**Kick-off: 125 kW standby generator set**

Clinics, data rooms and small factories on a gas main need power through long outages without storing fuel. We'll build an enclosed, liquid-cooled natural gas standby generator for outdoor use, 1,200 a year.

**Output:** 125 kW at power factor 0.8, 277/480 V, 60 Hz. The rotor must stand 25 % overspeed.

**Site**
- Concrete pad. With doors shut and the set running, stay within 4,000 x 1,350 x 2,100 mm.
- At most 2,200 kg with fluids. It is lifted by crane at four points and must take 3 g downward on the lorry.
- -20 to 40 °C, rain.
- At most 75 dB(A) at 7 m.

**Connections**
- Gas at 2.7 to 3.5 kPa through 1 1/2 NPT.
- Load cables through one M63 entry, ending in M8 lugs.
- A start contact from the customer's transfer switch, and a 120 V utility feed.
- A group 31 battery, which our dealers stock.

**People**
- Doors lock, open at least 90° and stay open in a 30 km/h wind.
- With the doors open and the set running, guards keep to ISO 13857.
- A belt change mustn't drain the coolant. An alternator bearing change mustn't disturb the building's cables.

**Cost:** factory cost under $32,000.

**Shop:** we're a mid-sized generator maker. We have machining, coil winding, sheet metal, welding, coating and a load-test bay. We buy from foundries, forges, press shops, plastics and rubber moulders, extruders, roll formers, electronics assemblers and engine builders.

**Design reasoning**

**What 125 kW asks of everything else**

1. *Speed and torque.* Four poles at 1,800 rpm give 60 Hz. Two poles at 3,600 rpm would halve the torque but make the sound target harder. With 9.5 kW lost in the alternator, the shaft needs 134,500 / 188.5 = 714 N m.

2. *Engine.* I buy a dressed, turbocharged 6.2 L V8 rated 143 kW, or 759 N m. That is a mean pressure of 4π x 759 / 0.0062 = 1.54 MPa. An unblown gas engine at about 0.9 MPa would need over 10 L, with the mass and length that go with it.

3. *Current.* 156 kVA at 480 V is 188 A. A 250 A breaker frame set to 200 A covers it.

4. *Gas.* At about 31 % efficiency the engine burns about 46 m³/h. That is 10 m/s in the 40.9 mm bore of the given pipe, so the pipe size stays the same up to the regulator.

**One straight line, with the hot air turned upward**

5. *Layout.* Alternator, engine, fan, charge cooler and radiator stand in line. A plenum about 700 long turns the air up through the roof. Blowing straight out of the end would save that length, but would give noise a straight way out and the silencer no home. The set is 3,532 long, so the length is affordable.

6. *Silencer.* It stands upright in the plenum. Lying on the roof, its 320 diameter would still fit under 2,100, but hot metal would be in the rain and within reach. Upright, its 822 height grows about 7 when 480 K hotter. Four pins slide in upper brackets that leave 15.

7. *Air.* Four door grilles of 76 holes, 36 square, open 0.39 m². The fan's 3 m³/s enters at 7.6 m/s. A foam-lined baffle behind each grille blocks the direct path for sound.

**Coupling and shaking**

8. *Alternator.* It has one bearing. Two 1.5 steel discs bolt its shaft to the SAE 11.5 flywheel, and an SAE 3 adaptor joins the housings. A two-bearing machine would add a bearing, a coupling and an alignment job.

9. *Mounts.* Engine and alternator, about 1,000 kg by estimate, put 2.5 kN on each of four mounts. At 900 N/mm they sink 2.7, which gives 9.5 Hz against 30 Hz of shaft speed. At 3 g soft rubber alone would sink 8.2, so captive mounts stop at 3 each way. The fan's tip gap is 12, but with the mounts yawed and rolled to their stops the fan moves 3 + 6 x 348 / 974 + 6 x 620 / 540 = 12 sideways. That leaves nothing, so the shroud ring must be widened or the stops tightened.

10. *Skid.* Two 200 high channels of 5 mm steel carry welded bearers under the mounts. The four outer ribs are solid, tapped M16 for hoist rings. The chains hang from a spreader, clear of the walls.

**Holding the rotor together at 2,250 rpm**

11. *Coil ends.* Each field coil's end weighs about 1.35 kg at 92 radius and pulls 6.9 kN. Two 14 mm rods through the pole shoe hold it, at about 325 MPa in bending. Mild steel would yield, so they are 42CrMo4, which stands 900 when quenched and tempered; that treatment isn't in the model yet. Aluminium V-blocks between the coils take the sideways pull.

12. *Core and air.* The stator core is 280 long with a 300 bore, and the air gap is 1.5 at mid-pole. The shaft fan draws air through ducts behind the core. A spun baffle keeps it from drawing back its own outlet air.

**Service without undoing the set**

13. *Belt.* The fan guard and the belt guard are each in two halves that come out sideways. The belt then goes over the fan's blades one by one, with cooling pack and hoses in place. A one-piece guard would be trapped by the hub. A sponge ring, in halves too, fills the gap of 7 between the fan guard's sleeve and the belt guard, and gives as the engine shakes.

14. *Bearing.* The junction box stands on legs 580 apart. The alternator's 544 end bracket draws out between them, while box and site cables stay.

15. *Doors.* There are four, each 889 x 1,094. A slotted stay stops each at 105°, and is swung aside there until its pin sits in a round seat. The seat is 12 wide and its neck 8.4, so the pin lies behind a shoulder of 1.8 whichever way the door is pushed.

**Processes that suit 1,200 sets**

16. *Housing and skid.* Laser-cut, folded sheet needs no press tools, which the cost aim couldn't carry for so many large panels. Walls are 2 mm galvanised steel. Posts, sills and both hands of door serve either side. The doors' and plenum roof's square holes are turret punched.

17. *Small parts in thousands.* Hinges (9,600 leaves and 9,600 straps a year) and latch handles are die-cast zinc, and latch cups are moulded nylon. These shapes get draft and even walls.

18. *Alternator.* One stator core has 560 laminations of 0.5, or 672,000 a year, so they are stamped. Adaptor and end bracket are sand-cast iron with machined spigots. Shell and rings are welded, stress relieved, then bored in one set-up.

19. *Hot parts.* Exhaust tube, silencer and the supports on the engine are stainless, passivated instead of painted.

20. *Captive nuts.* Weld nuts and clinch nuts let one person drive most screws from one side.

**Bought**
- Engine with starter, mixer, fuel control valve and belt; mounts; fan, radiator, charge cooler
- Double solenoid gas valve and regulator; catalyst, bellows, rain cap
- 6310 bearing, pilot generator, rotating diode modules
- Breaker, current transformers, battery, charger, stop button, air cleaner, hoses

**Order of assembly**
1. Fit captive nuts on the bench. Build the skid with mounts, battery tray and gas train.
2. Wind stator and rotor. Press in the stator core, fit the air baffle, thread in the rotor, then add end bracket and adaptor.
3. Join alternator to engine through the adaptor's air windows, fit the fan, and lower the set onto its mounts.
4. Fit cooling pack, pipes and hoses, then the guard halves.
5. Fit junction box and battery.
6. Fit the exhaust up to the link, then bulkhead and walls, then the silencer. Close the plenum.
7. Fit roofs and doors. Fill, leak test and load test.

**Check against the brief**

| Target | Verdict |
|---|---|
| 125 kW | Torque not shown: 759 N m against 714, plus about 35 by estimate for fan, water pump and charging. The 10 left over is within that estimate's error, so the makers' figures for these loads, and for the engine at 40 °C, are needed before release. Alternator temperature and wave shape to be tested |
| 480 V, 60 Hz | Frequency met by four poles at 1,800 rpm; voltage to be tested |
| 25 % overspeed | Coil rods hold on paper; whole rotor to be tested |
| 4,000 x 1,350 x 2,100 | Met: 3,532 x 1,190 over the handles, x about 1,875 with the rain flap open |
| 2,200 kg | To be weighed. The estimate is 1,650 dry; the pieces as sized, with fluids, come to about 1,870 |
| Lifting, 3 g | To be tested |
| -20 to 40 °C | To be tested. A block heater serves the cold. 130 kW into 3 m³/s warms the air by nearly 40 K, and the alternator's 9.5 kW has already added 3 K. That leaves little in hand on a hot day, so the radiator's maker must first confirm 115 kW in such air |
| Rain | To be tested, for IP23 of alternator and junction box |
| 75 dB(A) | To be tested |
| Gas, M63, M8 lugs, start contact, 120 V, battery | Met: each has its own port, terminal or tray. Full load on gas at 2.7 kPa to be tested |
| Doors | Lock and 90° met, at 105°. Staying open is met on paper in a shifting wind: a pocket that only leans back would slide off its pin when a push opens the door further, but the round seat holds it both ways. Against a closing wind of 30 km/h the stay carries about 105 N and would buckle near 200; brackets to be tested |
| ISO 13857 | Met on paper. The guards' slots are 6 wide, for which 10 is enough: the fan's tips are 24 away at rest, and 12 with the mounts at their stops. Slot ends behind the belt come within 19 of the crank's damper, too near for slots of 8, which ask 20. Left open, the gap of 7 round the fan's hub could pass 8 as the engine shakes, so sponge fills it. The fan's axis is 620 above the mounts, which stand 974 apart, so at their stops the engine draws back 3 + 6 x 620 / 974 = 6.8 there. Even sponge gone flat would leave no more than that, and the hub is 27 further in, where 20 is asked. Slots of 6 at a pitch of 9 let less air to the fan than slots of 8 at 11, so the 40 °C test has to be run with them |
| Belt change | Needs no draining; the belt's way over the blades is to be tried |
| Bearing change | Met on paper, 18 clear each side |
| $32,000 | Not costed. Folded sheet, shared doors and a bought engine serve it |

My main trade-off is the fan. At 660 diameter it must turn at 1,800 x 150 / 130 = 2,077 rpm for its air, and its tips at 72 m/s will be heard. Whether 75 dB(A) can be kept is open: the fan's sound power has to be set against what baffles and plenum absorb. If that falls short, the set needs a larger, slower fan or deeper baffles.

design.py (build123d, millimetres) builds the pieces and their assembly, and ends with product, the parts list, where each made piece names the folder of its shop programs. Its other words: bodies: what moves as one, the first standing still; joins: how the copies of a body hold; joints: a tree, each at 0 in the pose drawn; stops: copies that meet at the end of a range; loops: pins that close a linkage; couples: gears, screws, belts and cables; followers: pushed along until they touch; springs: their two ends; order: each copy with the way it comes from, and how far; show: about six seconds of the product at work; stands: false if it is held, hung or bolted down; mounted: what a wall, door or bench holds; yearly: how many are made in a year; spec: the ratings, loads, sizes and flows of such a product; drives: what moves each axis; tools: tool points with their payload; harnesses: wires and cables with their ends, holds and runs, cut to length; fills: oil, gas, sand, potting or vacuum in a vessel, not drawn. Part 1 of 9:

FILE: design.py
"""Enclosed liquid-cooled gas standby generator: 125 kW, 277/480 V, 60 Hz.

x runs from the alternator end (rear) to the discharge plenum (front); the near side is -y.
A piece is drawn about its own seat, or about the datum of its module, as named under "Places".
"""
import math
from collections import namedtuple
from functools import cache
from itertools import accumulate

from build123d import *


X, Y, Z = Vector(1, 0, 0), Vector(0, 1, 0), Vector(0, 0, 1)
AXES = {"x": X, "y": Y, "z": Z}
CUT = Mode.SUBTRACT
BOTH = (-1, 1)

# ---------------------------------------------------------------- Sizes: skid
LENGTH, BAY = 3500, 2800  # over all; main rails and engine bay
HALF = 575  # half the width
SKID_H, RAIL_T, WEB = 200, 5, 500  # WEB: outer face of a rail's web
INNER = WEB - RAIL_T
BRACKET_T = 3
RIB_X, RIB_W, RIB_D, RIB_WALL = (1020, 1284, 2008, 2244), 40, 60, 3
HOIST_RIB_D, HOIST_RIB_H, HOIST_THREAD = 70, 178, (16, 30)  # the four outer ribs are solid, and tapped for swivel hoist rings
BEARER_X = ((RIB_X[0] + RIB_X[1]) / 2, (RIB_X[2] + RIB_X[3]) / 2)
BEARER_W, BEARER_H, BEARER_T, BEARER_R = 240, 120, 6, 8
CROSS_X, CROSS_BOLT_X, CROSS_BOLT_Z = (680, 2470), 65, 89
CROSS_W, CROSS_T, CROSS_LEG, CROSS_TAB = 180, 4, 60, 135
END_BOLT_X, END_BOLT_Z, END_TAB, END_FLANGE, TIE_TAB = 17, (50, 150), 36, 65, 58
SPLICE_L, SPLICE_H, SPLICE_OUTER, SPLICE_INNER = 240, 150, (90, 40), 40
ANCHOR_X, ANCHOR_Y, ANCHOR_D = (160, 900, 1850, 2620), 540, 18
STUD_X, STUD_L = (307, 2490, 3147, 3411), 18  # earthing studs on the foot flange
BOND_X, REGULATOR_X, HIGH_BOLT_Z = 667, 955, 171
TRAY_X, TRAY_PITCH, TRAY_BOLT_Z = 1644, 154, 119
TRAY_L, TRAY_W, TRAY_Z = 410, 205, 60
BATTERY_L, BATTERY_W, BATTERY_H, STRAP_BOLT_X = 330, 173, 222, 185  # BCI group 31
PLUS_POST, MINUS_POST = ((-120, 50, BATTERY_H), 19.5), ((120, 50, BATTERY_H), 17.9)
POST_H, POST_BARREL, POST_BARREL_D = 17, (42, 0, 9), 14
MOUNT_Y, MOUNT_D, MOUNT_H, MOUNT_PLATE, MOUNT_STUD = 270, 100, 60, 4, 45  # its height under load
MOUNT_CUP_D, MOUNT_BOSS_D, MOUNT_TRAVEL = 120, 60, 3
MOUNT_BOSS_H = MOUNT_PLATE + 2 * MOUNT_TRAVEL
DRAIN_X, DRAIN_Z, BARB_D = (1860, 2660), 100, 12  # oil, coolant; in the far rail

# ---------------------------------------------------------------- Sizes: housing
T = 2  # sheet; bends have an inside radius of one thickness
ROOF_Z, EAVE_Z, SILL_Z, OVERHANG, ROOF_LAP, EAVE_CHAMFER = 1650, 1559, 456, 16, 23, 21
SEAM_X = 2795  # filler to bulkhead
POST, JAMB, SILL_END, SILL_R = 114, 1012, 1053, 12  # from the middle of the bay
LAND, LIP = 34, 18  # depth and width of the seal's land
RETURN, FOOT, GAUGE = 38, 60, 38  # upright flanges, foot flanges and their bolt line
ROOF_BOLT_Z, ROOF_BOLT_X, PLENUM_ROOF_BOLT_X = 1601, (58, 1070, 1340), (2898, 3436)
TOP_BOLT_X, BULKHEAD_TOP_X, EDGE_BOLT_Y = 38, 2770, 553
SILL_BOLT_X, LOW_BOLT_Z, SILL_BOLT_Z = (95, 1033), SKID_H + GAUGE, 413
ANGLE_X, ANGLE_L, ANGLE_WALL_X, ANGLE_FOOT_X = 22, 300, (42, 264), (42, 300)
HOLD_DOWN_X, PLENUM_HOLD_DOWN_X = (850, 1950, 2459, 2737), 2857
REAR_SEAM_Z, REAR_BOLT_Z = 833, (232, 517, 802, 864, 1232)
FRONT_SEAM_Z, FRONT_BOLT_Z = 925, (232, 564, 900, 950, 1285)
BULKHEAD_BOLT_Z = (300, 900, 1500)
BOW_X, BOW_L, BOW_W, BOW_H = (700, 1400, 2100), 1060, 60, 30
FOAM_T, FOAM_R, BAFFLE_FOAM_T, CHEEK_FOAM = 25, 5, 15, (80, 184, 6)
PADS = {"wall": (270, 1280), "sill": (860, 190), "end": (1040, 500), "roof": (580, 1040), "door": (680, 520)}
MAT_W, MAT_L, SIDE_MAT_L = 540, 1040, 780  # mineral wool, wherever the lining faces the exhaust
RETAINER_L = MAT_W + 4 * T
VENT, VENT_PITCH, GRILLE, OUTLET_GRID = 36, 44.45, (19, 4), (14, 24)
OUTLET_X, PLENUM_RIB = 3140, (1130, 35, 15)  # length, depth, flange
PLENUM_RIB_X = [SEAM_X + ROOF_LAP] + [OUTLET_X + k * VENT_PITCH for k in (-5, -3, 1, 4)]  # under the lap and four bars, clear of the tailpipe
FILLER_AT, FILLER_D = (2665, -250), 150  # hand hole over the radiator's cap
RETAINER_W, RETAINER_TOE, RETAINER_Y = 25, 15, {"wall": (-300, 300), "roof": (-400, -130, 130, 400)}  # straps over the mineral wool

# ---------------------------------------------------------------- Sizes: doors (x from the hinge pin, y inward from the wall's face)
PIN_X, PIN_Y, PIN_D, PIN_L = 1010, -11, 8, 100
KNURL_L, KNURL_TEETH = 15, 30  # on the pin's upper end
DOOR_X, DOOR_Z, DOOR_D, DOOR_SWING = (2, 891), (461, 1555), 25, 105
DOOR_RETURN, DOOR_CORNER = 13, 40  # the flange that presses the seal stops short of the corners
GRILLE_AT = (444, 573)
BAFFLE_X, BAFFLE_Z, BAFFLE_D = (23, 865), (480, 900), 130
CHEEK_WINDOW = ((-105, -25), (50, 190))  # the air leaves by the baffle's top and both its cheeks
SEAL_W, SEAL_T, SEAL_INSET = 14, 13, 2.5  # the door presses 4 into it
HINGE_Z, LEAF_H, LEAF_W, LEAF_T, KNUCKLE_D = (692, 1481), 111, 42, 6, 18
STRAP_H, STRAP_L, HINGE_PLAY = 62, 95, 0.2
LEAF_BORE, STRAP_BORE = PIN_D - 0.02, PIN_D + 0.1
LEAF_KNUCKLES = [(s * (STRAP_H / 2 + HINGE_PLAY), s * LEAF_H / 2) for s in BOTH]
LEAF_HOLES, STRAP_HOLES = ((-21, -40), (-30, 0), (-21, 40)), ((25, 0), (69, 0))
LEAF_PLATE, STRAP_PLATE, NUT_PLATE_T = ((-38, -13), 100), ((15, 79), 16), 5  # tapped bars behind the sheet: x from and to, height
LATCH_AT, CUP_T, CUP_D, CUP_DEEP, LATCH_TURN = (800, 1005), 5, 84, 20, 90
CUP_HOLES = ((45, -38), (45, 38), (-34, -37), (-34, 37))
LOCK_X, LOCK_D, GRIP_L, GRIP_W, GRIP_Z = -54, 12, 100, 30, (9, 20)
DRAFT, SHUT_OFF, SKIN = 1, 3, 3  # of die castings and mouldings; SHUT_OFF: the lean of a step in the parting
SPINDLE_D, SQUARE, CAM_L, CAM_W, CAM_T, CAM_RAMP, RAMP_W = 14, 8, 52, 24, 5, 4.5, 18
KEEPER_GAP, KEEPER_H, STOP_RIB = 30, 100, (3.8, 18)  # KEEPER_GAP: from the spindle
CAM_Z, CUP_PLAY, CAM_STOP = -LAND - T - BRACKET_T, 0.3, (22, -(CAM_W + STOP_RIB[1]) / 2)
SPINDLE_Z, KEYING_Z, KEYING_D = (CAM_Z - CAM_T + 0.5, 15), 6, 4
TONGUE_L, TONGUE_W, TONGUE_T, CAM_TAIL = 36, 14, 3, 44
TAIL_ANGLE = 180 + math.degrees(math.asin(TONGUE_L / LOCK_X))  # the locked tongue stands square to the cam's tail
STAY_Z, STAY_W, STAY_T, STAY_GAP, STAY_REACH = 1528, 24, 3, 4, 48
STAY_BRACKET_L, STAY_BRACKET_H, STAY_POCKET, STAY_SEAT_D = 200, 25, (0, 14), 12  # STAY_POCKET: from the slot's end to the pin's round seat
STAY_PIVOT, STAY_PIN = Vector(280, T + STAY_REACH), Vector(430, LAND + T + STAY_REACH)

# ---------------------------------------------------------------- Sizes: alternator (x from the flywheel housing's face)
SAE_X, SHAFT_H = 1560, 300
AXIS_Z = SKID_H + MOUNT_H + SHAFT_H
SAE_PILOT, SAE_CIRCLE = 409.6, 428.6  # SAE 3 housing
DISC_D, DISC_CIRCLE, DISC_X, DISC_T = 352.4, 333.4, 39.6, 1.5  # SAE 11.5 flywheel
HUB_FACE, HUB_D, HUB_CIRCLE, HUB_PILOT, CLAMP_RING_T = DISC_X - 2 * DISC_T, 160, 130, 90, 6
SHELL_X, SHELL_D, STATOR_D, BORE, AIR_GAP = (-680, -160), 484, 472, 300, 1.5
MOUTH_D, MOUTH_L, ENTRY_D, CORE_LEAD, BACK_DUCT = 476, 7, 472.6, (10, 0.3), (14, 70)  # CORE_LEAD: length, depth; BACK_DUCT: depth, width
AIR_BAFFLE_X, AIR_BAFFLE_EYE, AIR_BAFFLE_R = -118.5, 316, (205, 211)
RING_D, RING_T, RING_CIRCLE, FLANGE_T, PLATE_T = 544, 16, 518, 14, 12
SHELL_T, SPIGOT_L, CAST_WALL, CAST_R, INLET_R, INLETS, INLET_ARC = 8, 5, 12, 5, (165, 216), 6, 50
THROAT_D, SPIGOT_BORE, BOLT_LAND_D, BOLT_LAND = DISC_D + 20, 440, 453, 4
DRUM_D, WINDOW_X, WINDOW_ARC, SCREEN_T = 488, (-132, -24), 72, 1.5
CORE_X, SLOTS, SLOT_W, SLOT_R, END_TURNS, WEDGE_T = (-560, -280), 48, 10, (153, 187), 75, 2
CORE_L, HEAD_R = CORE_X[1] - CORE_X[0], (SLOT_R[0] + WEDGE_T + 1, SLOT_R[1] + 8)
SHELL_BORES = ((MOUTH_D, SHELL_X[1] - MOUTH_L), (ENTRY_D, CORE_X[1]), (STATOR_D, CORE_X[0]))  # diameter, floor
POLES, POLE_W, SHOE_W, SHOE_R, COIL_BUILD = 4, 96, 165, 115, 35
COIL_ROOT, COIL_TOE, COIL_CORNER, FORMER_T, LINER_T = 58.5, 3, 5, 5, 1  # COIL_TOE: the build at the root
COIL_EYE, COIL_KNEE, COIL_TOP = POLE_W + 2 * LINER_T, COIL_ROOT + COIL_BUILD - COIL_TOE, SHOE_R - LINER_T
SHOE_ARC, SKEW = 138, 360 / SLOTS  # the gap opens to 3.4 at a shoe's tips; the stator's skew isn't drawn
V_BLOCK_L, V_BOLT_X, V_SEAT_R, V_APEX, V_FLOOR = 220, 60, 73, (COIL_EYE / 2 + COIL_BUILD + LINER_T) * math.sqrt(2), 15
V_SECTION = [(s * y, V_APEX + z) for s in (1, -1) for y, z in [(5, 5), (22, 22), (18.5, 25.5), (8, V_FLOOR)][::s]]
DAMPER_D, DAMPER_R, DAMPER_PITCH, DAMPERS, DAMPER_PLATE_T = 8, 140, 13, 4, 3  # bars in each pole shoe
SUPPORT_D, SUPPORT_Y = 14, 27
DAMPER_L, SUPPORT_L = CORE_L + 4 * DAMPER_PLATE_T, CORE_L + 2 * (DAMPER_PLATE_T + FORMER_T + COIL_BUILD)
WEDGE_L, WEDGE_W = CORE_L + 16, SLOT_W - 0.2
FORMER_L, FORMER_LEGS = COIL_EYE - 2 * COIL_CORNER, (60, FORMER_T + COIL_BUILD)  # down the pole's end, out under the rods
EXCITER_X, EXCITER_D, EXCITER_YOKE_D, EXCITER_POLES, EXCITER_POLE_W, EXCITER_COIL_R = (-750, -700), 290, 256, 8, 36, (100, 122)
ARMATURE_D, ARMATURE_GAP, ARMATURE_SLOTS, ARMATURE_SLOT_W, ARMATURE_SLOT_R = 180, 1, 24, 8, (67, 87)
CARRIER_X, CARRIER_D, DIODE_R, DIODE_TABS, TAB_Z = (-630, -620), 190, 72, [11 * k - 16.5 for k in range(4)], (16, 24)
FIELD_LEAD, CARRIER_HOLE_D, DIODE_CLAMP = (47, 64), 12, 6  # FIELD_LEAD: across and up the first two poles
CARRIER_HOLES = [FIELD_LEAD, (-FIELD_LEAD[1], FIELD_LEAD[0])]
ARMATURE_HEAD, EXCITER_BUILD, EXCITER_LEAD, BUSH_D, BUSH_R = 20, 12, (-33.5, 28.5), 12, 115
BEARING_X, BEARING_D, BRACKET_END = (-827, -800), 110, -835  # bearing 6310
CREEP_RING, CORE_PIN, CORE_PIN_HOLE = (109.5, 3), (12, 20), (11.98, 23)  # bore and cord; diameter and length
PILOT_X, PILOT_D, PILOT_CIRCLE, END_WASHER_T = (-865, -835), 108, 127, 8
PILOT_END, BRACKET_FLOOR = PILOT_X[0] - 1, EXCITER_X[0] - 28
ROTOR_FAN_D, FAN_BOSS_D, FAN_PLATE_X, VANES, VANE_R, VANE_H = 420, 112, (-76, -68), 12, (125, 204), 38
HUB_NECK_D, HUB_FLANGE_T, HUB_PILOT_L, HUB_FILLET = 110, 20, 7, 4
CIRCLIPS = {"bearing": (47, 2, 5.1, 6.9, BEARING_X[0]), "carrier": (67, 2.5, 6.6, 8.1, CARRIER_X[0])}  # DIN 471: groove, s, b, a; the face held
GROOVE_PLAY, RELIEF_W, RELIEF_DEPTH, LEAD_IN = 0.15, 2.5, 0.4, 1
SHAFT_STEPS = {"hub": (70, (-60, 30)), "fan": (80, (-140, -60)), "collar": (100, (CORE_X[1], -140)), "core": (85, CORE_X),
               "neck": (80, (CARRIER_X[1], CORE_X[0])), "carrier": (70, (CARRIER_X[0] - 10, CARRIER_X[1])),
               "land": (67, (EXCITER_X[1], CARRIER_X[0] - 10)), "exciter": (62, EXCITER_X), "shoulder": (59, (BEARING_X[1], EXCITER_X[0])),
               "bearing": (50, (BRACKET_END, BEARING_X[1])), "pilot": (35, PILOT_X)}
SHAFT_TIGHT = {"hub": 0.06, "fan": 0.08, "core": 0.06, "carrier": 0.08, "exciter": 0.04, "bearing": 0.012, "pilot": 0.02}
CORE_TIGHT, BEARING_PLAY, SPIGOT_PLAY, RING_PLAY, CENTRE_D, CENTRE_DRILL = 0.08, 0.02, 0.1, 0.2, 16, 6
KEYS = {"hub": (20, 12, 80, 7.5), "fan": (22, 14, 70, 9), "core": (22, 14, 200, 9), "exciter": (18, 11, 40, 7)}  # DIN 6885: b, h, l, t1
LEAD_X, LEAD_D, BOOT_D, BOOT_WALL = -622, 60, 76, 2.5
LUG_X, LUG_L, LUG_H, LUG_EYE, SADDLE_X = -500, 90, 64, 30, 65

# ---------------------------------------------------------------- Sizes: engine (same datum)
BLOCK_X, BANK_ANGLE, DECK, HEAD_TOP, COVER_TOP, BORE_PITCH, VALLEY_Z = (125, 635), 45, 235, 345, 405, 112, 190
CYLINDER_D, THROW, ROD_L, ROD_W, CROWN, SKIRT = 101.6, 47.5, 155, 24, 32, 26  # 6.2 L
MAIN_D, CRANKPIN_D, WRIST_D, CHEEK_T, CRANK_ROOM, OIL_FILM = 60, 53, 24, 17, 192, 0.1
FIRING = ((315, 225, 405, 495), (45, 675, 135, 585))  # crank degrees until each cylinder fires: near bank, far bank, from the rear
CAMSHAFT_Z, CAMSHAFT_D, LOBE_R, LOBE_REACH, LOBE_PEAKS = 125, 50, (17, 8), 15, (472, 248)  # intake and exhaust, after firing
TIMING_X, TIMING_R, TIMING_W, CHAIN_H = 627, (26, 52), 10, 6
LIFTER_D, LIFTER_L, PUSHROD_L, PUSHROD_LEAN, ROCKER_AT = 21, 55, 265, 9, (-26, 372)
POPPET_X, POPPET_D, STEM_D, CHAMBER_V, SPRING_V, PORT_D, PLUG_WELL = 26, 38, 8, DECK + 14, 318, 26, (16, 275)
JACKET_R, JACKET_V, IMPELLER_X, IMPELLER_D = (57, 64), (140, 226), (646, 676), 100
FILTER_AT, FILTER_D, FILTER_L, FILTER_INLET, GALLERY_D, GALLERY_Y, GALLERY_Z = (220, 198, -60), 93, 135, 24, 10, 108, (-52, -38)
CRANKCASE, PAD_Y, SUMP_Z, SUMP_TAIL_Z, FRONT_X, FRONT_TOP = 140, 150, (-250, -70), -218, 700, 390
HOUSING_R, COVER_W, HEAD_L, EYE_AT, EYE_L, EYE_D = 228, 124, 490, (30, 310), 175, 24
PORT_V, HEAD_U, LOG_U, LOG_L, LOG_BORE = 285, 90, 135, 430, 48  # v along the cylinders, u outward across them
HEAT_SHIELD_U, OXYGEN_AT, OXYGEN_H = LOG_U + 40, (132, 52, 448), 55
BELT_X, BELT_T, FAN_RISE, FAN_SEAT = (746, 774), 5, 290, 900
PULLEYS = {"crank": (0, 0, 75), "charging": (200, 150, 32), "fan": (0, FAN_RISE, 65), "tensioner": (-35, 148, 35)}  # y, z, radius
CROSSOVER_D, CROSSOVER_Z, CROSSOVER_BEND, COLLECTOR_W, VOLUTE, BLANKET_T = LOG_BORE + 8, 290, 70, 100, (70, 160, 28), 10  # VOLUTE: width, diameter, rounding
TURBO_Z, TURBINE_FOOT, TURBINE_X, COMPRESSOR_X, MIXER_X, INLET_X, RISER_X = 430, 330, 40, -90, -185, -250, 150
METERING_Y, METERING_W, METERING_PLUG = (-170, -80), 72, (MIXER_X, -90, 335)
CHARGE_D, CHARGE_Y, CHARGE_Z, CHARGE_STUB, THROTTLE_X, INLET_D = 63.5, 365, 490, 130, 420, 76
CHARGE_TUBE = (CHARGE_D, 160, 2.5)  # diameter, bend radius, wall
BEAD_D, BEAD_L, BEAD_WALL, SLEEVE_GAP, HUMP_GAP, HUMP_H, T_BOLT_BAND = 67, 6, 1.7, 10, 60, 10, 19  # the gaps lie between the tube ends
WATER_D, TOP_HOSE, BOTTOM_HOSE, HOSE_WALL, HOSE_LAP = 45, (660, -55, 450), (660, -200, -55), 5, 35
CLEANER_AT, CLEANER_X, CLEANER_D, CLEANER_FOOT, CLEANER_STUB = (-420, 150, TURBO_Z), (-260, 0), 240, (-95, -125), 32  # x from its outlet end
CLEANER_BRACKET_W, CLEANER_BRACKET_Y, CLEANER_BRACKET_Z = 200, (120, 310), 155
ELEMENT_X, PLEATS = (CLEANER_X[0] + 4, CLEANER_X[1] - 4), 30
HOOD_X, HOOD_Y, HOOD_Z, HOOD_KNEE, ARM_T, ARM_Z = (705, 799), 290, -98, 250, 25, (50, 88)
BELT_GUARD_X, BELT_GUARD_FLANGE, BELT_GUARD_BOLT_X, HUB_HOLE_R = 808, 34, 786, 45
FLOOR_LAP_AT, FLOOR_LAP_W = (755, 70), 40  # where the near half's tongue is screwed under the far half's floor
SHIELD_Y, SHIELD_Z = 92, -44
TENSIONER_PIVOT, TENSIONER_SWING, TENSIONER_D, TENSIONER_Z, TENSIONER_PIN, TORSION_R, TORSION_WIRE = (-58, 228), 15, 66, (4, 24, 36), 20, 23, 6
GUSSET, GUSSET_X = (150, 205, 24, 12), 38
STARTER_X, STARTER_AT, STARTER_D, STARTER_BOLTS = (BLOCK_X[0], 335), (-192, -60), 88, ((-165, -118), (-187, 42))
SWITCH_X, SWITCH_AT, SWITCH_D = (155, 265), (-212, 0), 54  # the starter's solenoid, in line with its pinion
GEAR_MODULE, PRESSURE_ANGLE, RING_TEETH, PINION_TEETH, RING_GEAR_X, PINION_X, PINION_THROW = 2.5, 20, 158, 11, (72, 86), (88, 102), 15
CLUTCH_X, CLUTCH_D, COLLAR_X, COLLAR_D, PULL_IN_X, PULL_IN_D = (128, 158), 40, (197, 200), 26, (215, 245), 32
BATTERY_STUD, GROUND_STUD, START_TAB = (SWITCH_X[1], -220, 8), (STARTER_X[1], *STARTER_AT), (SWITCH_X[1], -200, -6)
CHARGING_STUD, HEATER_PLUG, THROTTLE_PLUG, COIL_PLUG, SENSOR_H = (655, 66, 0), (430, -190, -20), (THROTTLE_X + 85, 70, CHARGE_Z), (0, -42, 16), 36
ECU_X, ECU_Z, ECU_FACE, ECU_PLUGS = (300, 480), (-66, 14), 196, (328, 412)
FUSE_X, FUSE_Z, FUSE_Y, FUSE_PLUG = (305, 470), (-150, ECU_Z[0]), (CRANKCASE, 185), 328

# ---------------------------------------------------------------- Sizes: cooling pack
FAN_Z, FAN_D, FAN_GAP, FAN_BLADES = AXIS_Z + FAN_RISE, 660, 12, 7
PACK_L, PACK_W, PACK_H, PACK_FLANGE, PACK_BOLT_Y = 300, 840, 940, 45, 447
PACK_X = SEAM_X - PACK_L / 2
SHROUD_X, STUB_X, GUARD_X, RING_L = -PACK_L / 2 - T, -195, -240, 20  # from the pack's middle
CORE_OFFSET, RADIATOR_T, TANK_H, COOLER_T, COOLER_H, NECK_Y, VENT_Z = 45, 80, 70, 50, 740, 250, 522
GUARD_R, GUARD_T, GUARD_EYE_R, GUARD_RIM = 354, 3, 70, (16, 6)  # GUARD_RIM: flat bar, rolled on edge; the fan passes through it
GUARD_SLOT, GUARD_PITCH, INTAKE_PITCH = 6, 10, 9  # ISO 13857: behind a slot of 6, what moves is 10 away or more
GUARD_FLANGE, GUARD_RIB_H, GUARD_RIB_PITCH, GUARD_TIE_R = 30, 25, 45, 160  # GUARD_TIE_R: where the halves are screwed together
GUARD_OPEN_R, GUARD_BOLT_R, GUARD_BOLT_ANGLES = GUARD_R - GUARD_RIM[0], GUARD_R - GUARD_RIM[0] / 2, (-85, -GUARD_RIB_PITCH, 0, GUARD_RIB_PITCH, 85)
GUARD_RIB_L, GUARD_LANDS, LONGEST_SLOT = GUARD_BOLT_R - 12 - GUARD_EYE_R, {"split": 14, "rib": 6, "spoke": 2}, 130  # a land's width, from its middle line
HUB_GAP = PACK_X + GUARD_X - GUARD_FLANGE - SAE_X - BELT_GUARD_X  # from the hub's sleeve to the belt guard
HUB_SEAL_W, HUB_SEAL_T, HUB_SEAL_PRESS = 25, 12, 3  # HUB_SEAL_PRESS: what the belt guard squeezes off its width
BOTTLE_AT, BOTTLE_SIZE, BOTTLE_BOLT, BOTTLE_TAIL, VENT_D, SMALL_WALL = (-335, 455), (120, 180, 160), (72, -35), 25, 8, 3

# ---------------------------------------------------------------- Sizes: gas and exhaust
GAS_Y, GAS_Z, GAS_D, GAS_BORE, GAS_THREAD, GAS_PITCH = -430, SKID_H + 45, 48.3, 40.9, 18, 2.209  # 1 1/2 NPT
GAS_VALVE_L, REGULATOR_L, COUPLING_L, COUPLING_D = 220, 130, 55, 56
GAS_BRACKET_X, GAS_BRACKET_W, GAS_BRACKET_H, GAS_BRACKET_FOOT = 26, 104, 82, 42
GAS_SLOT = (16, 6.6)  # takes up one turn either way at two taper threads
SOLENOID_X, SOLENOID_D, SOLENOID_TOP, SEAT_D, SEAT_Z, VALVE_LIFT = 42, 72, 125, 32, 3, 10
VALVE_PLUG, GAS_ROOM, PLUNGER_TOP, SOLENOID_COIL = (0, 58, 95), (-28, 36), 83, (64, 20, (50, 105))
VALVE_SPRING_Z, DIAPHRAGM_Z, LOADING_Z = (58, PLUNGER_TOP + VALVE_LIFT), (72, 73), (75, 160)
EXHAUST_D, EXHAUST_Z, PIPE_WALL, BAND_W, NECK = 88.9, 1480, 2, 60, 35
RISER_TUBE, LAGGING_T = (EXHAUST_D, 2 * EXHAUST_D, 3), 12  # diameter, bend radius, wall
BELLOWS_L, BELLOWS_D, CATALYST_X, ELBOW_R = 130, EXHAUST_D + 22, (2030, 2400), 90
BELLOWS_Z, FLEX_L = (1100, 1100 + BELLOWS_L), 300  # the bellows takes the riser's growth, the flex the engine's shake and the silencer's growth
CATALYST_D, CATALYST_CONE = 170, 85
STAND_X, STAND_Z, STAND_W, STAND_FLANGE, STAND_T = (360, 560), (420, 810), 100, 45, 4  # on the engine, under riser and catalyst
STAND_BOLT_Y, HANGER_W, HANGER_LAP = 24, 80, 40
SILENCER_X, SILENCER_BOLT_X, SILENCER_BOLT_Z = 3030, 80, (375, 1287)
SILENCER_Z = (SILENCER_BOLT_Z[0] + 25, SILENCER_BOLT_Z[1] - 25)
SILENCER_FOOT, SILENCER_PIN, SILENCER_SLOT, GROWTH = (25, 25), (12, 35), (18, 12.4), 15  # GROWTH: room under the upper brackets
SILENCER_H, SILENCER_D, SILENCER_T, HEAD_BOLT = SILENCER_Z[1] - SILENCER_Z[0] - SILENCER_FOOT[1] - GROWTH, 320, 1.5, 140
PLENUM_HALF, SHELF_W, SHELF_TAB, SHELF_WINDOW, BEAM_H = HALF - 2 * T, SILENCER_D + 24, 45, (260, (50, 370)), 70  # of beam and brackets; the window from the wall
PASSAGE_W, COLLAR_FELT = 140, (190, 12)  # the exhaust's slot in the bulkhead, and the felt that slides over it
INLET_AT, INLET_STUB, INLET_FOOT = -75, 75, 120
TAIL_AT, TAIL_Z, TAIL_L, TAIL_GAP = 77, 1752, 690, 7  # TAIL_GAP: round the pipe in the roof
RAIN_CAP_D, RAIN_COLLAR_Z, RAIN_CAP_TURN = 102, (-24, -1), -85  # from the pipe's mouth; the counterweight points to the near side
FLAP_T, FLAP_CROWN, FLAP_ARM_T, FLAP_ARM = 2, 4, 4, ((37, 13), (115, 4), (150, -21))  # FLAP_ARM: its upper edge
FLAP_PIVOT, FLAP_PIN_D, FLAP_SWING, FLAP_HEEL_Z, RAIN_BOLT_AT, RAIN_EARS = (72, 2), 6, 75, -88, (60, -13), 16

# ---------------------------------------------------------------- Sizes: junction box (x across, y up its face)
BOX_AT, BOX_W, BOX_D, BOX_H, BOX_LIP, PLATE_Y, PLATE_SPAN = (720, -380, 860), 540, 760, 640, 25, 90, (45, 565)
LEG_W, LEG_FLANGE, LEG_GAUGE, LEG_BOLT_X, BRACE_Z, TRIM_L = 160, 50, 25, 45, (10, 290), 400
LEG_Y = RING_D / 2 + 18  # the alternator's end bracket draws off between the legs and over the brace
BOX_RAIL_W, BOX_RAIL_H, NUT_ROOM, COVER_SPLIT, COVER_BOLT_Y = 70, 40, 20, 255, (45, 225, 285, 595)
RAIL_RISE, RAIL_BRACKET_W, MODULE_WINDOW = 25, (44, 84), (19, 46)
LOUVRE, LOUVRE_PITCH, LOUVRE_COUNT, LOUVRE_BANKS, COVER_R = (100, 15, 7), (120, 25), (3, 4), (120, 520), 5  # LOUVRE: length, width, height
BREAKER_AT, BREAKER_SIZE, POLE_PITCH, PAD_AT, TOGGLE_Z, TOGGLE_SWING = (-140, 310), (105, 161, 86), 35, 72, 70, 30
BAR_W, BAR_T, BAR_Z, BAR_L, BAR_CT, BAR_POST, BAR_LUG = 20, 5, 30, 165, 80, 118, 152
NEUTRAL_X, EARTH_AT, DIN_AT, DIN_L, JUMPER_T = -10, (45, 160), (160, 170), 150, 3
EARTH_BOLTS, PALM_T, BARREL_D, BARREL_END, TAP_T, TAP_PLUG = (-60, -20, 20, 60), 4.5, 16.5, 43, 1, (22, 28, 10)
CT_SIZE, CT_PLUG, CT_BORE = (60, 30, 80), (12, -15, 12), 26
END_STOP, TERMINAL, MODULE = (9.5, 48, 30, 20, 20), (6.2, 48, 42, 33, 32), (18, 85, 68, 45, 44)  # width, height, depth; height of the nose, depth of the shoulders
RAIL_SIZES = {"End stop": END_STOP, "Rail terminal": TERMINAL, "Earth terminal": TERMINAL, "Charger breaker": MODULE, "Heater breaker": MODULE}
RAIL_ROW = ("End stop", "Rail terminal", "Rail terminal", "Charger breaker", "Rail terminal", "Earth terminal",
            "Heater breaker", "Rail terminal", "Earth terminal", "End stop")
CHARGER_AT, CHARGER_L, REGULATOR_AT = (160, -145), 156, (-40, 70)  # on the floor, y from its middle
WELL_AT, WELL, WELL_LEDGE, CONDUIT_X, GLAND_PLAY = (-105, -372), (290, 106, 150), 9, -75, 0.3  # the site's conduit rises behind the crossmember
LOAD_GLAND, SITE_GLAND, SITE_HOLES = 63, 20, [(x, -335) for x in (130, 165, 200)]  # the site's earth, remote start and utility
GLAND_SIZES, GLAND_GRIP = {"Large gland": (25, 30, 12), "Small gland": (20, 24, 9)}, 21  # thread, flats, cable
GLAND_SEATS = {"control gland": ("Large gland", (70, 245)), "valve gland": ("Small gland", (88, -325)), "earth gland": ("Small gland", (62, -352)),
               "heater gland": ("Small gland", (243, -325)), "field gland": ("Small gland", (-65, -60))}
CONTROLLER_AT, CONTROLLER_SIZE, CUT_OUT, STOP_AT, STOP_BACK = (120, 480), (245, 184, 16), (220, 160), (190, 320), -47
BEZEL_WALL, BOARD_T, BOARD_Z, DISPLAY_AT, SPACER_L = 3, 1.6, -6, (0, 22, 8.4), 15
CONTROLLER_BOARD, REGULATOR_BOARD, BOARD_R = (200, 140), (140, 100), 3
CONTROLLER_SCREWS, REGULATOR_SCREWS, CONTROLLER_HOLE, REGULATOR_HOLE = ((92, 62), (28, 62)), (62, 42), 3.2, 4.3
DISPLAY_WINDOW, DISPLAY_HEADER, HEADER_PITCH, HEADER_PINS, SOCKET_H = (83.8, 50.8), (-8, -32.5), 2.54, 20, 8.6
KEYPAD_Y, RIBBON_AT, RIBBON_SLOT, RIBBON_WAY = -48, (84, -36), (6, 12), ((92, 4), (106, -2))
BACK_SIZE, BACK_WALL, BACK_FLANGE, BEZEL_SCREWS = (220, 160, 29), 2, (240, 172), (114, 72)
PLUG_ROW, VOLTS_ROW = -60, 58
PLUG_WINDOWS = (((170, 22), (-5, PLUG_ROW)), ((40, 22), (0, VOLTS_ROW)))  # size, place

# ---------------------------------------------------------------- Sizes: wiring
HOLD_HEIGHTS = {"Tie mount": 5, "Tie bridge": 45, "Shell bracket": 45, "Loom bracket": 18, "Starter bracket": 18, "Lead clip": 2.8, None: 0}
CLIP_D, CLIP_BOLT, CLIP_T, SHELL_BRACKET_W = 32, 26, 2, 60
CONTROL_LANE, UTILITY_LANE, CT_LANE, LOOM_X = 70, 250, 418, 655

# ---------------------------------------------------------------- Sizes: fasteners
PITCH = {4: 0.7, 5: 0.8, 6: 1, 8: 1.25, 10: 1.5, 12: 1.75, 16: 2}
CLEAR = {2.2: 3, 2.9: 3.4, 4: 4.5, 5: 5.5, 6: 6.6, 8: 9, 10: 11, 12: 13.5, 16: 17.5}
FLANGED = {5: (8, 5.4, 11.8, 1), 6: (10, 6.6, 14.2, 1.1), 8: (13, 8.1, 18, 1.2), 10: (15, 9.2, 22.3, 1.5),
           12: (16, 11.5, 26.6, 1.8), 16: (24, 16, 34.5, 2.4)}  # DIN 6921 and 6923: flats, head, flange, its edge
CLINCH_HOLE = {5: 6.4, 6: 8.75, 8: 10.5}
CLINCH = {5: (8.7, 2, 0.9), 6: (11, 4, 0.9), 8: (12.7, 5.5, 1.4)}  # self-clinching nuts: body, its height, shank
WELD_NUT = {6: (10, 5), 8: (14, 6.5), 10: (17, 8)}  # DIN 928: flats, height


# ---------------------------------------------------------------- Places
def about(size, middle=0):
    return middle - size / 2, middle + size / 2


def mid(span):
    return sum(span) / 2


def polar(x, r, angle):
    """A point round the x axis; the angle runs from +y to +z."""
    return Vector(x, r * math.cos(math.radians(angle)), r * math.sin(math.radians(angle)))


def facing(at, out, x_dir=None):
    return Location(Plane(Vector(at), x_dir=x_dir, z_dir=out))


def spot(frame, *point):
    return (frame * Pos(*point)).position


def heading(frame, way=Z):
    return spot(frame, *way) - frame.position


HOME, TURNED = Location(), Rot(0, 0, 180)
ENDS = [HOME, Pos(LENGTH, 0, 0) * TURNED]
WALLS = [Pos(BAY / 2, -HALF, 0), Pos(BAY / 2, HALF, 0) * TURNED]  # the far wall repeats the near one
CROSSMEMBERS = [Pos(x, 0, SKID_H) for x in CROSS_X]
SPLICES = [Pos(BAY, s * (INNER - RAIL_T / 2), SKID_H / 2) for s in BOTH]
EXTENSIONS = [Pos(BAY, -INNER, SKID_H / 2), Pos(BAY, INNER, SKID_H / 2) * Rot(180, 0, 0)]
RAILS = [Pos(0, s * INNER, SKID_H / 2) for s in BOTH]
TIE = Pos(BAY, 0, 0) * TURNED
RIBS, LIFTING_RIBS = ([Pos(x, 0, 0) * turn * Pos(0, -WEB, 0) for turn in (HOME, TURNED) for x in xs] for xs in (RIB_X[1:3], RIB_X[::3]))
ANGLES = [end * Pos(ANGLE_X, s * (HALF - T - k * T), SKID_H) * Rot(90 * (s > 0), 0, 0) for k, end in enumerate(ENDS) for s in BOTH]
MOUNTS = [Pos(x, s * MOUNT_Y, SKID_H) for x in BEARER_X for s in BOTH]
TRAY = Pos(TRAY_X, -INNER, TRAY_Z)
BATTERY = TRAY * Pos(0, TRAY_W - 10 - BATTERY_W / 2, BRACKET_T)
BULKHEAD = Pos(SEAM_X, 0, 0)
END_PADS = [end * facing((T, 0, z), X, across) for end, across in zip(ENDS, (Y, Z)) for z in (535, 1250)]
PLENUM_PADS = [facing((mid((BAY, LENGTH)), s * (HALF - 2 * T), mid(SILENCER_Z)), -Y * s, X) for s in BOTH]
ROOF_PADS = [facing((mid(bay), 0, ROOF_Z - T), -Z, X) for bay in zip((20, *BOW_X), (*BOW_X, BAY - 20))]
RETAINERS = [pad * Pos(0, y, 0) for pads, on in ((PLENUM_PADS + END_PADS[2:], "wall"), (ROOF_PADS[2:], "roof")) for pad in pads for y in RETAINER_Y[on]]
FILLER = facing((*FILLER_AT, ROOF_Z), -Z)

HANDS = (1, -1, 1, -1)  # hinged left, right, left, right, as seen from outside
DOORS = [wall * Pos(-hand * PIN_X, 0, 0) for wall in WALLS for hand in HANDS[:2]]
OPENINGS = [wall * Pos(-hand * (POST + JAMB) / 2, 0, 0) for wall in WALLS for hand in HANDS[:2]]
HINGES = [door * facing((0, 0, z), -Y, X * hand) for door, hand in zip(DOORS, HANDS) for z in HINGE_Z]
LATCHES = [door * facing((hand * LATCH_AT[0], 0, LATCH_AT[1]), -Y, X * hand) for door, hand in zip(DOORS, HANDS)]


def on_doors(x, y, z):
    return [door * Pos(hand * x, y, z) for door, hand in zip(DOORS, HANDS)]


LOCKS = [at * Pos(LOCK_X, 0, 0) for at in LATCHES]
CHEEKS = [at * facing((s * (BAFFLE_X[1] - mid(BAFFLE_X) - T), 0, 0), -X * s, Y) for at in on_doors(mid(BAFFLE_X), 42.5, GRILLE_AT[1] + 5) for s in BOTH]
STAY_PIVOTS = on_doors(STAY_PIVOT.X, STAY_PIVOT.Y, STAY_Z)
STAY_PINS = [at * Rot(0, 180, 0) for at in on_doors(STAY_PIN.X, STAY_PIN.Y, STAY_Z + STAY_GAP)]
STAYS = [facing(spot(a, 0, 0, STAY_GAP / 2), Z, b.position - spot(a, 0, 0, STAY_GAP)) for a, b in zip(STAY_PIVOTS, STAY_PINS)]

GEN = Pos(SAE_X, 0, AXIS_Z)  # datum of engine and alternator
FOOT_X = BEARER_X[0] - SAE_X
SADDLES = [GEN * Pos(FOOT_X + s * SADDLE_X, 0, 0) for s in BOTH]
BANKS = [Pos(mid(BLOCK_X), 0, 0) * turn * Rot(-BANK_ANGLE, 0, 0) * Pos(ROD_W / 2, 0, 0) for turn in (TURNED, HOME)]
CYLINDER_X = [(k - 1.5) * BORE_PITCH for k in range(4)]
COIL_SEATS = [GEN * bank * Pos(-s * x, 0, COVER_TOP) for bank, s in zip(BANKS, BOTH) for x in CYLINDER_X]  # front to rear
MAINS_X = [mid(BLOCK_X) + k * BORE_PITCH for k in range(-2, 3)]
THROWS = [polar(mid(BLOCK_X) + x, THROW, 90 - BANK_ANGLE + fires) for x, fires in zip(CYLINDER_X, FIRING[1])]
POPPETS = [[(s * x + side * POPPET_X, (fires + peak) / 2) for x, fires in zip(CYLINDER_X, firing) for side, peak in zip(BOTH, LOBE_PEAKS)]
           for s, firing in zip(BOTH, FIRING)]  # in each bank: x, and the camshaft's degrees until full lift
LIFTER_LINE = Rot(BANK_ANGLE, 0, 0) * Pos(0, 0, CAMSHAFT_Z) * Rot(-BANK_ANGLE - PUSHROD_LEAN, 0, 0)


def crank_train(cylinder, fires):
    """The seats of a cylinder's connecting rod and piston."""
    crankpin = cylinder.position + heading(cylinder).rotate(Axis.X, fires) * THROW
    _, along, across = polar(0, THROW, fires)
    piston = cylinder * Pos(0, 0, along + math.sqrt(ROD_L ** 2 - across ** 2))
    return facing(crankpin, piston.position - crankpin, X), piston


RODS, PISTONS = zip(*(crank_train(GEN * bank * Pos(s * x, 0, 0), fires) for bank, s, firing in zip(BANKS, BOTH, FIRING) for x, fires in zip(CYLINDER_X, firing)))
TENSIONER_REACH = Vector(0, *PULLEYS["tensioner"][:2]) - Vector(0, *TENSIONER_PIVOT)
TENSIONER = GEN * facing((FRONT_X, *TENSIONER_PIVOT), X, TENSIONER_REACH)
STARTER_LINE = GEN * facing((0, *SWITCH_AT), X, -Y)
OXYGEN_SENSOR = GEN * facing(OXYGEN_AT, Y, X)
ENGINE_FEET = [Pos(BEARER_X[1], 0, AXIS_Z) * turn for turn in (TURNED, HOME)]
WHEELS = {name: GEN * Pos(0, y, z) for name, (y, z, _) in PULLEYS.items()}
FAN = WHEELS["fan"] * Pos(FAN_SEAT, 0, 0)
DIODES = [GEN * facing((CARRIER_X[0], s * DIODE_R, 0), -X, Z) for s in BOTH]
KEY_SEATS = {name: Pos(mid(SHAFT_STEPS[name][1]), 0, SHAFT_STEPS[name][0] / 2 - size[3]) for name, size in KEYS.items()}
CORE_PINS = [facing(polar(mid(CORE_X), SHELL_D / 2, a), polar(0, -1, a)) for a in (15, 165)]  # between the core's air ducts
POLE_FRAMES = [Pos(mid(CORE_X), 0, 0) * Rot(360 * k / POLES, 0, 0) for k in range(POLES)]
DAMPER_SEATS = [pole * Rot((k - (DAMPERS - 1) / 2) * DAMPER_PITCH, 0, 0) * Pos(0, 0, DAMPER_R) for pole in POLE_FRAMES for k in range(DAMPERS)]
V_BLOCKS = [GEN * pole * Rot(180 / POLES, 0, 0) for pole in POLE_FRAMES]
SUPPORT_SEATS = [pole * Pos(0, s * SUPPORT_Y, COIL_TOP + FORMER_T + SUPPORT_D / 2) for pole in POLE_FRAMES for s in BOTH]
FORMERS = [GEN * pole * turn * facing((CORE_L / 2 + DAMPER_PLATE_T, 0, COIL_TOP + FORMER_T), X, -Y) for turn in (TURNED, HOME) for pole in POLE_FRAMES]
LINERS = [GEN * pole * turn for pole in POLE_FRAMES for turn in (TURNED, HOME)]

PACK = Pos(PACK_X, 0, FAN_Z)  # datum of the cooling pack, on the fan's axis
PACK_SIDES = [PACK * turn * Pos(0, PACK_W / 2, 0) for turn in (TURNED, HOME)]
PACK_DECKS = [PACK * Rot(a, 0, 0) * Pos(0, 0, PACK_H / 2) for a in (0, 180)]
GUARDS = [PACK * Rot(a, 0, 0) * Pos(GUARD_X, 0, 0) for a in (90, -90)]  # upper half, lower half
GUARD_RIBS = [half * Rot(k * GUARD_RIB_PITCH, 0, 0) * Pos(0, GUARD_EYE_R, 0) for half in GUARDS for k in (-1, 0, 1)]
RIM = PACK * Pos(GUARD_X + GUARD_T, 0, 0)
BOTTLE = PACK * facing((SHROUD_X, *BOTTLE_AT), -X, -Y)  # in the near doorway
LEVEL_AT, LEVEL_THREAD = (CORE_OFFSET, NECK_Y, PACK_H / 2 - 1), (12, 12)  # clear of the exhaust
SENSORS = {"oil": GEN * Pos(600, -45, 190), "coolant": GEN * Pos(665, 40, FRONT_TOP), "speed": GEN * facing((684, 100, -5), Y),
           "level": PACK * Pos(*LEVEL_AT)}
WATER_STUBS = [(STUB_X, TOP_HOSE[1], (PACK_H - TANK_H) / 2), (STUB_X, BOTTOM_HOSE[1], (TANK_H - PACK_H) / 2)]
CHARGE_STUBS = [(STUB_X, s * CHARGE_Y, CHARGE_Z - FAN_RISE) for s in BOTH]
STUB_END = PACK_X + STUB_X - SAE_X
COUPLERS = [GEN * facing((x, s * (CHARGE_STUB + SLEEVE_GAP / 2), CHARGE_Z), Y, Z) for x, s in zip((COMPRESSOR_X, THROTTLE_X), BOTH)]
HUMPS = [GEN * facing((STUB_END - HUMP_GAP / 2, s * CHARGE_Y, CHARGE_Z), X, Z) for s in BOTH]
CHARGE_CLAMPS = [at * Pos(0, 0, s * (gap + HOSE_LAP + BEAD_L) / 2) for hoses, gap in ((COUPLERS, SLEEVE_GAP), (HUMPS, HUMP_GAP)) for at in hoses for s in BOTH]
CLEANER = GEN * Pos(*CLEANER_AT) * Rot(0, 0, -90)  # its lid faces the far door
INLET_HOSE = [(INLET_X + 33, 0, TURBO_Z), (CLEANER_AT[0], 0, TURBO_Z), (CLEANER_AT[0], CLEANER_AT[1] - 2, TURBO_Z)]
WATER_CLAMPS = [GEN * facing(Vector(TOP_HOSE) - Z * 18, Z), PACK * facing(Vector(WATER_STUBS[0]) + X * 18, X),
                GEN * facing(Vector(BOTTOM_HOSE) + Z * 18, Z), PACK * facing(Vector(WATER_STUBS[1]) + X * 18, X)]

OIL_DRAIN = [(0, 130, AXIS_Z + SUMP_TAIL_Z), (0, 290, AXIS_Z + SUMP_TAIL_Z), (0, 290, DRAIN_Z), (0, WEB - 30, DRAIN_Z)]
COOLANT_DRAIN = [(0, NECK_Y, FAN_Z - PACK_H / 2 - 5), (0, NECK_Y, DRAIN_Z), OIL_DRAIN[-1]]
BOTTLE_Y = BOTTLE_AT[0] - BOTTLE_TAIL
OVERFLOW = [(CORE_OFFSET, -NECK_Y - 25, VENT_Z), (CORE_OFFSET, BOTTLE_Y, VENT_Z), (SHROUD_X + 3, BOTTLE_Y, VENT_Z)]


def hose_ends(frame, points):
    return [frame * facing(end, Vector(inner) - Vector(end)) * Pos(0, 0, 12) for end, inner in (points[:2], points[:-3:-1])]


DRAIN_CLAMPS = [at for x, points in zip(DRAIN_X, (OIL_DRAIN, COOLANT_DRAIN)) for at in hose_ends(Pos(x, 0, 0), points)]

GAS_VALVE, REGULATOR, COUPLING = (Pos(x, GAS_Y, GAS_Z) for x in (CROSS_X[0], REGULATOR_X, COUPLING_L / 2))
GAS_SHELF, GAS_BRACKET = Pos(REGULATOR_X, -INNER, SKID_H), Pos(GAS_BRACKET_X, GAS_Y, SKID_H)
SOLENOIDS = [GAS_VALVE * Pos(s * SOLENOID_X, 0, 0) for s in BOTH]
GAS_PIPE_X = (COUPLING_L - GAS_THREAD, CROSS_X[0] - GAS_VALVE_L / 2 + GAS_THREAD)
NIPPLE_X = (CROSS_X[0] + GAS_VALVE_L / 2 - GAS_THREAD, REGULATOR_X - REGULATOR_L / 2 + GAS_THREAD)
GAS_HOSE = [Vector(REGULATOR_X + REGULATOR_L / 2 - GAS_THREAD - SAE_X, GAS_Y, GAS_Z - AXIS_Z), Vector(MIXER_X, GAS_Y, GAS_Z - AXIS_Z),
            Vector(MIXER_X, GAS_Y, TURBO_Z), Vector(MIXER_X, METERING_Y[0] + GAS_THREAD, TURBO_Z)]
SILENCER = Pos(SILENCER_X, 0, SILENCER_Z[0] + SILENCER_FOOT[1])
INLET_TOP = SILENCER_Z[1] - GROWTH + INLET_STUB
SILENCER_TOP = SILENCER * Pos(0, 0, SILENCER_H - BRACKET_T)
SILENCER_BEAM = Pos(SILENCER_X, 0, SILENCER_Z[0])
SILENCER_BRACKETS = [Pos(SILENCER_X, 0, SILENCER_Z[1]) * turn * Pos(0, -PLENUM_HALF, 0) * Rot(0, 180, 0) for turn in (HOME, TURNED)]
TAIL_X = SILENCER_X + TAIL_AT
TAILPIPE = Pos(TAIL_X, 0, TAIL_Z)
RAIN_CAP = TAILPIPE * Rot(0, 0, RAIN_CAP_TURN)
ELBOW_X = SILENCER_X + INLET_AT
LINK_X = (CATALYST_X[1] + FLEX_L, ELBOW_X - ELBOW_R - NECK)
BELLOWS, CATALYST, FLEX = facing((SAE_X + RISER_X, 0, BELLOWS_Z[0]), Y, Z), *(Pos(x, 0, EXHAUST_Z) for x in CATALYST_X)
STANDS, HANGERS = ([GEN * Pos(x, 0, z) for x in STAND_X] for z in (STAND_Z[0], EXHAUST_Z - AXIS_Z))

BOX = Pos(*BOX_AT)  # datum of the junction box: the middle of its lower front edge
FACE, PANEL = BOX * facing((0, 0, 0), -Y, X), BOX * facing((0, PLATE_Y, 0), -Y, X)
BOX_TURNS = [BOX, BOX * Pos(0, BOX_D, 0) * TURNED]
COVERS = [turn * facing((0, 0, 0), -Y, X) for turn in BOX_TURNS]
LEGS = [CROSSMEMBERS[0] * turn * Pos(0, LEG_Y, 0) for turn in (TURNED, HOME)]
WELL_LEG_H, LEG_H = (BOX_AT[2] - SKID_H - under for under in (WELL[2], CROSS_T))  # the near leg stands under the cable well, the far one under a rail
BRACE = CROSSMEMBERS[0] * TURNED * Pos(LEG_W / 2, 0, 0)
BREAKER = PANEL * Pos(*BREAKER_AT)
TOGGLE = BREAKER * Pos(0, 0, TOGGLE_Z) * Rot(-TOGGLE_SWING / 2, 0, 0)
BAR_ROWS = [BREAKER * turn * Pos(0, PAD_AT, 0) for turn in (HOME, TURNED)]  # line side, load side
PHASES = [row * Pos(2 * k * POLE_PITCH, 0, 0) for row in BAR_ROWS for k in (-1, 0, 1)]
STRAIGHT_BARS = [row * Pos(0, 0, BAR_Z + BAR_T / 2) for row in BAR_ROWS]
CRANKED_BARS = [at * Rot(0, flip, 0) * Pos(POLE_PITCH, 0, 0) for at in STRAIGHT_BARS for flip in (180, 0)]
NEUTRAL = PANEL * Pos(NEUTRAL_X, BREAKER_AT[1], 0)
BAR_LINES = PHASES + [NEUTRAL * turn * Pos(0, PAD_AT, 0) for turn in (HOME, TURNED)]
POSTS = [line * Pos(0, BAR_POST, 0) for line in BAR_LINES]
TRANSFORMERS = [line * Pos(0, BAR_CT, 0) for line in PHASES[:3]]
EARTH_BAR, DIN_RAIL = PANEL * Pos(*EARTH_AT), PANEL * Pos(*DIN_AT, RAIL_RISE)
JUMPER, JUMPER_REACH = EARTH_BAR * Pos(0, EARTH_BOLTS[-1], BAR_T), NEUTRAL_X - EARTH_AT[0]
RAIL_EDGES = list(accumulate((RAIL_SIZES[piece][0] for piece in RAIL_ROW), initial=0))
RAIL_SEATS = [DIN_RAIL * Pos(mid(edges) - RAIL_EDGES[-1] / 2, 0, 7.5) for edges in zip(RAIL_EDGES, RAIL_EDGES[1:])]
LINE_BARS, LOAD_BARS = PHASES[:3] + BAR_LINES[6:7], PHASES[3:] + BAR_LINES[7:]
LUGS = [line * Pos(0, BAR_LUG, BAR_Z + BAR_T) for line in LINE_BARS]
TAPS = [line * Pos(0, BAR_POST, BAR_Z + BAR_T) for line in LINE_BARS]
FLOOR = BOX * Pos(0, BOX_D / 2, T)
CHARGER, VOLTAGE_REGULATOR = FLOOR * Pos(*CHARGER_AT) * Rot(0, 0, 90), FLOOR * Pos(*REGULATOR_AT)
GLANDS = {name: FLOOR * facing((*at, -T), -Z) for name, (_, at) in GLAND_SEATS.items()}
CABLE_WELL, BOX_RAILS = FLOOR * Pos(*WELL_AT, -T), [FLOOR * Pos(0, y, -T) for y in (WELL_AT[1] + WELL[1] + BRACKET_T + BOX_RAIL_W / 2, LEG_Y + LEG_GAUGE)]
LOAD_ENTRY = (CONDUIT_X, WELL[1] / 2, -WELL[2])
CONTROLLER, STOP = FACE * Pos(*CONTROLLER_AT), FACE * Pos(*STOP_AT)
DISPLAY, KEYPAD = CONTROLLER * Pos(*DISPLAY_AT), CONTROLLER * Pos(0, KEYPAD_Y, CONTROLLER_SIZE[2])
MAIN_BOARD = CONTROLLER * Pos(0, 0, BOARD_Z + BOARD_T) * Rot(0, 180, 0)  # its parts face into the box
CONTROLLER_BACK = CONTROLLER * Pos(0, 0, -T) * Rot(0, 180, 0)

# ---------------------------------------------------------------- Places of the harnesses' ties and clips
Hold = namedtuple("Hold", "piece carrier seat bundle")  # seat: z out of the carrier, x along the bundle


def holds(name, piece, carrier, frame, out, along, bundle, points):
    return {f"{name} {k}": Hold(piece, carrier, frame * facing(point, out, along), bundle) for k, point in enumerate(points, 1)}


ON_PLATE, ON_BLOCK = ("Tie mount", "Mounting plate-1", PANEL), ("Loom bracket", "Engine block-1", GEN)
SIDES = (("near", -1), ("far", 1))
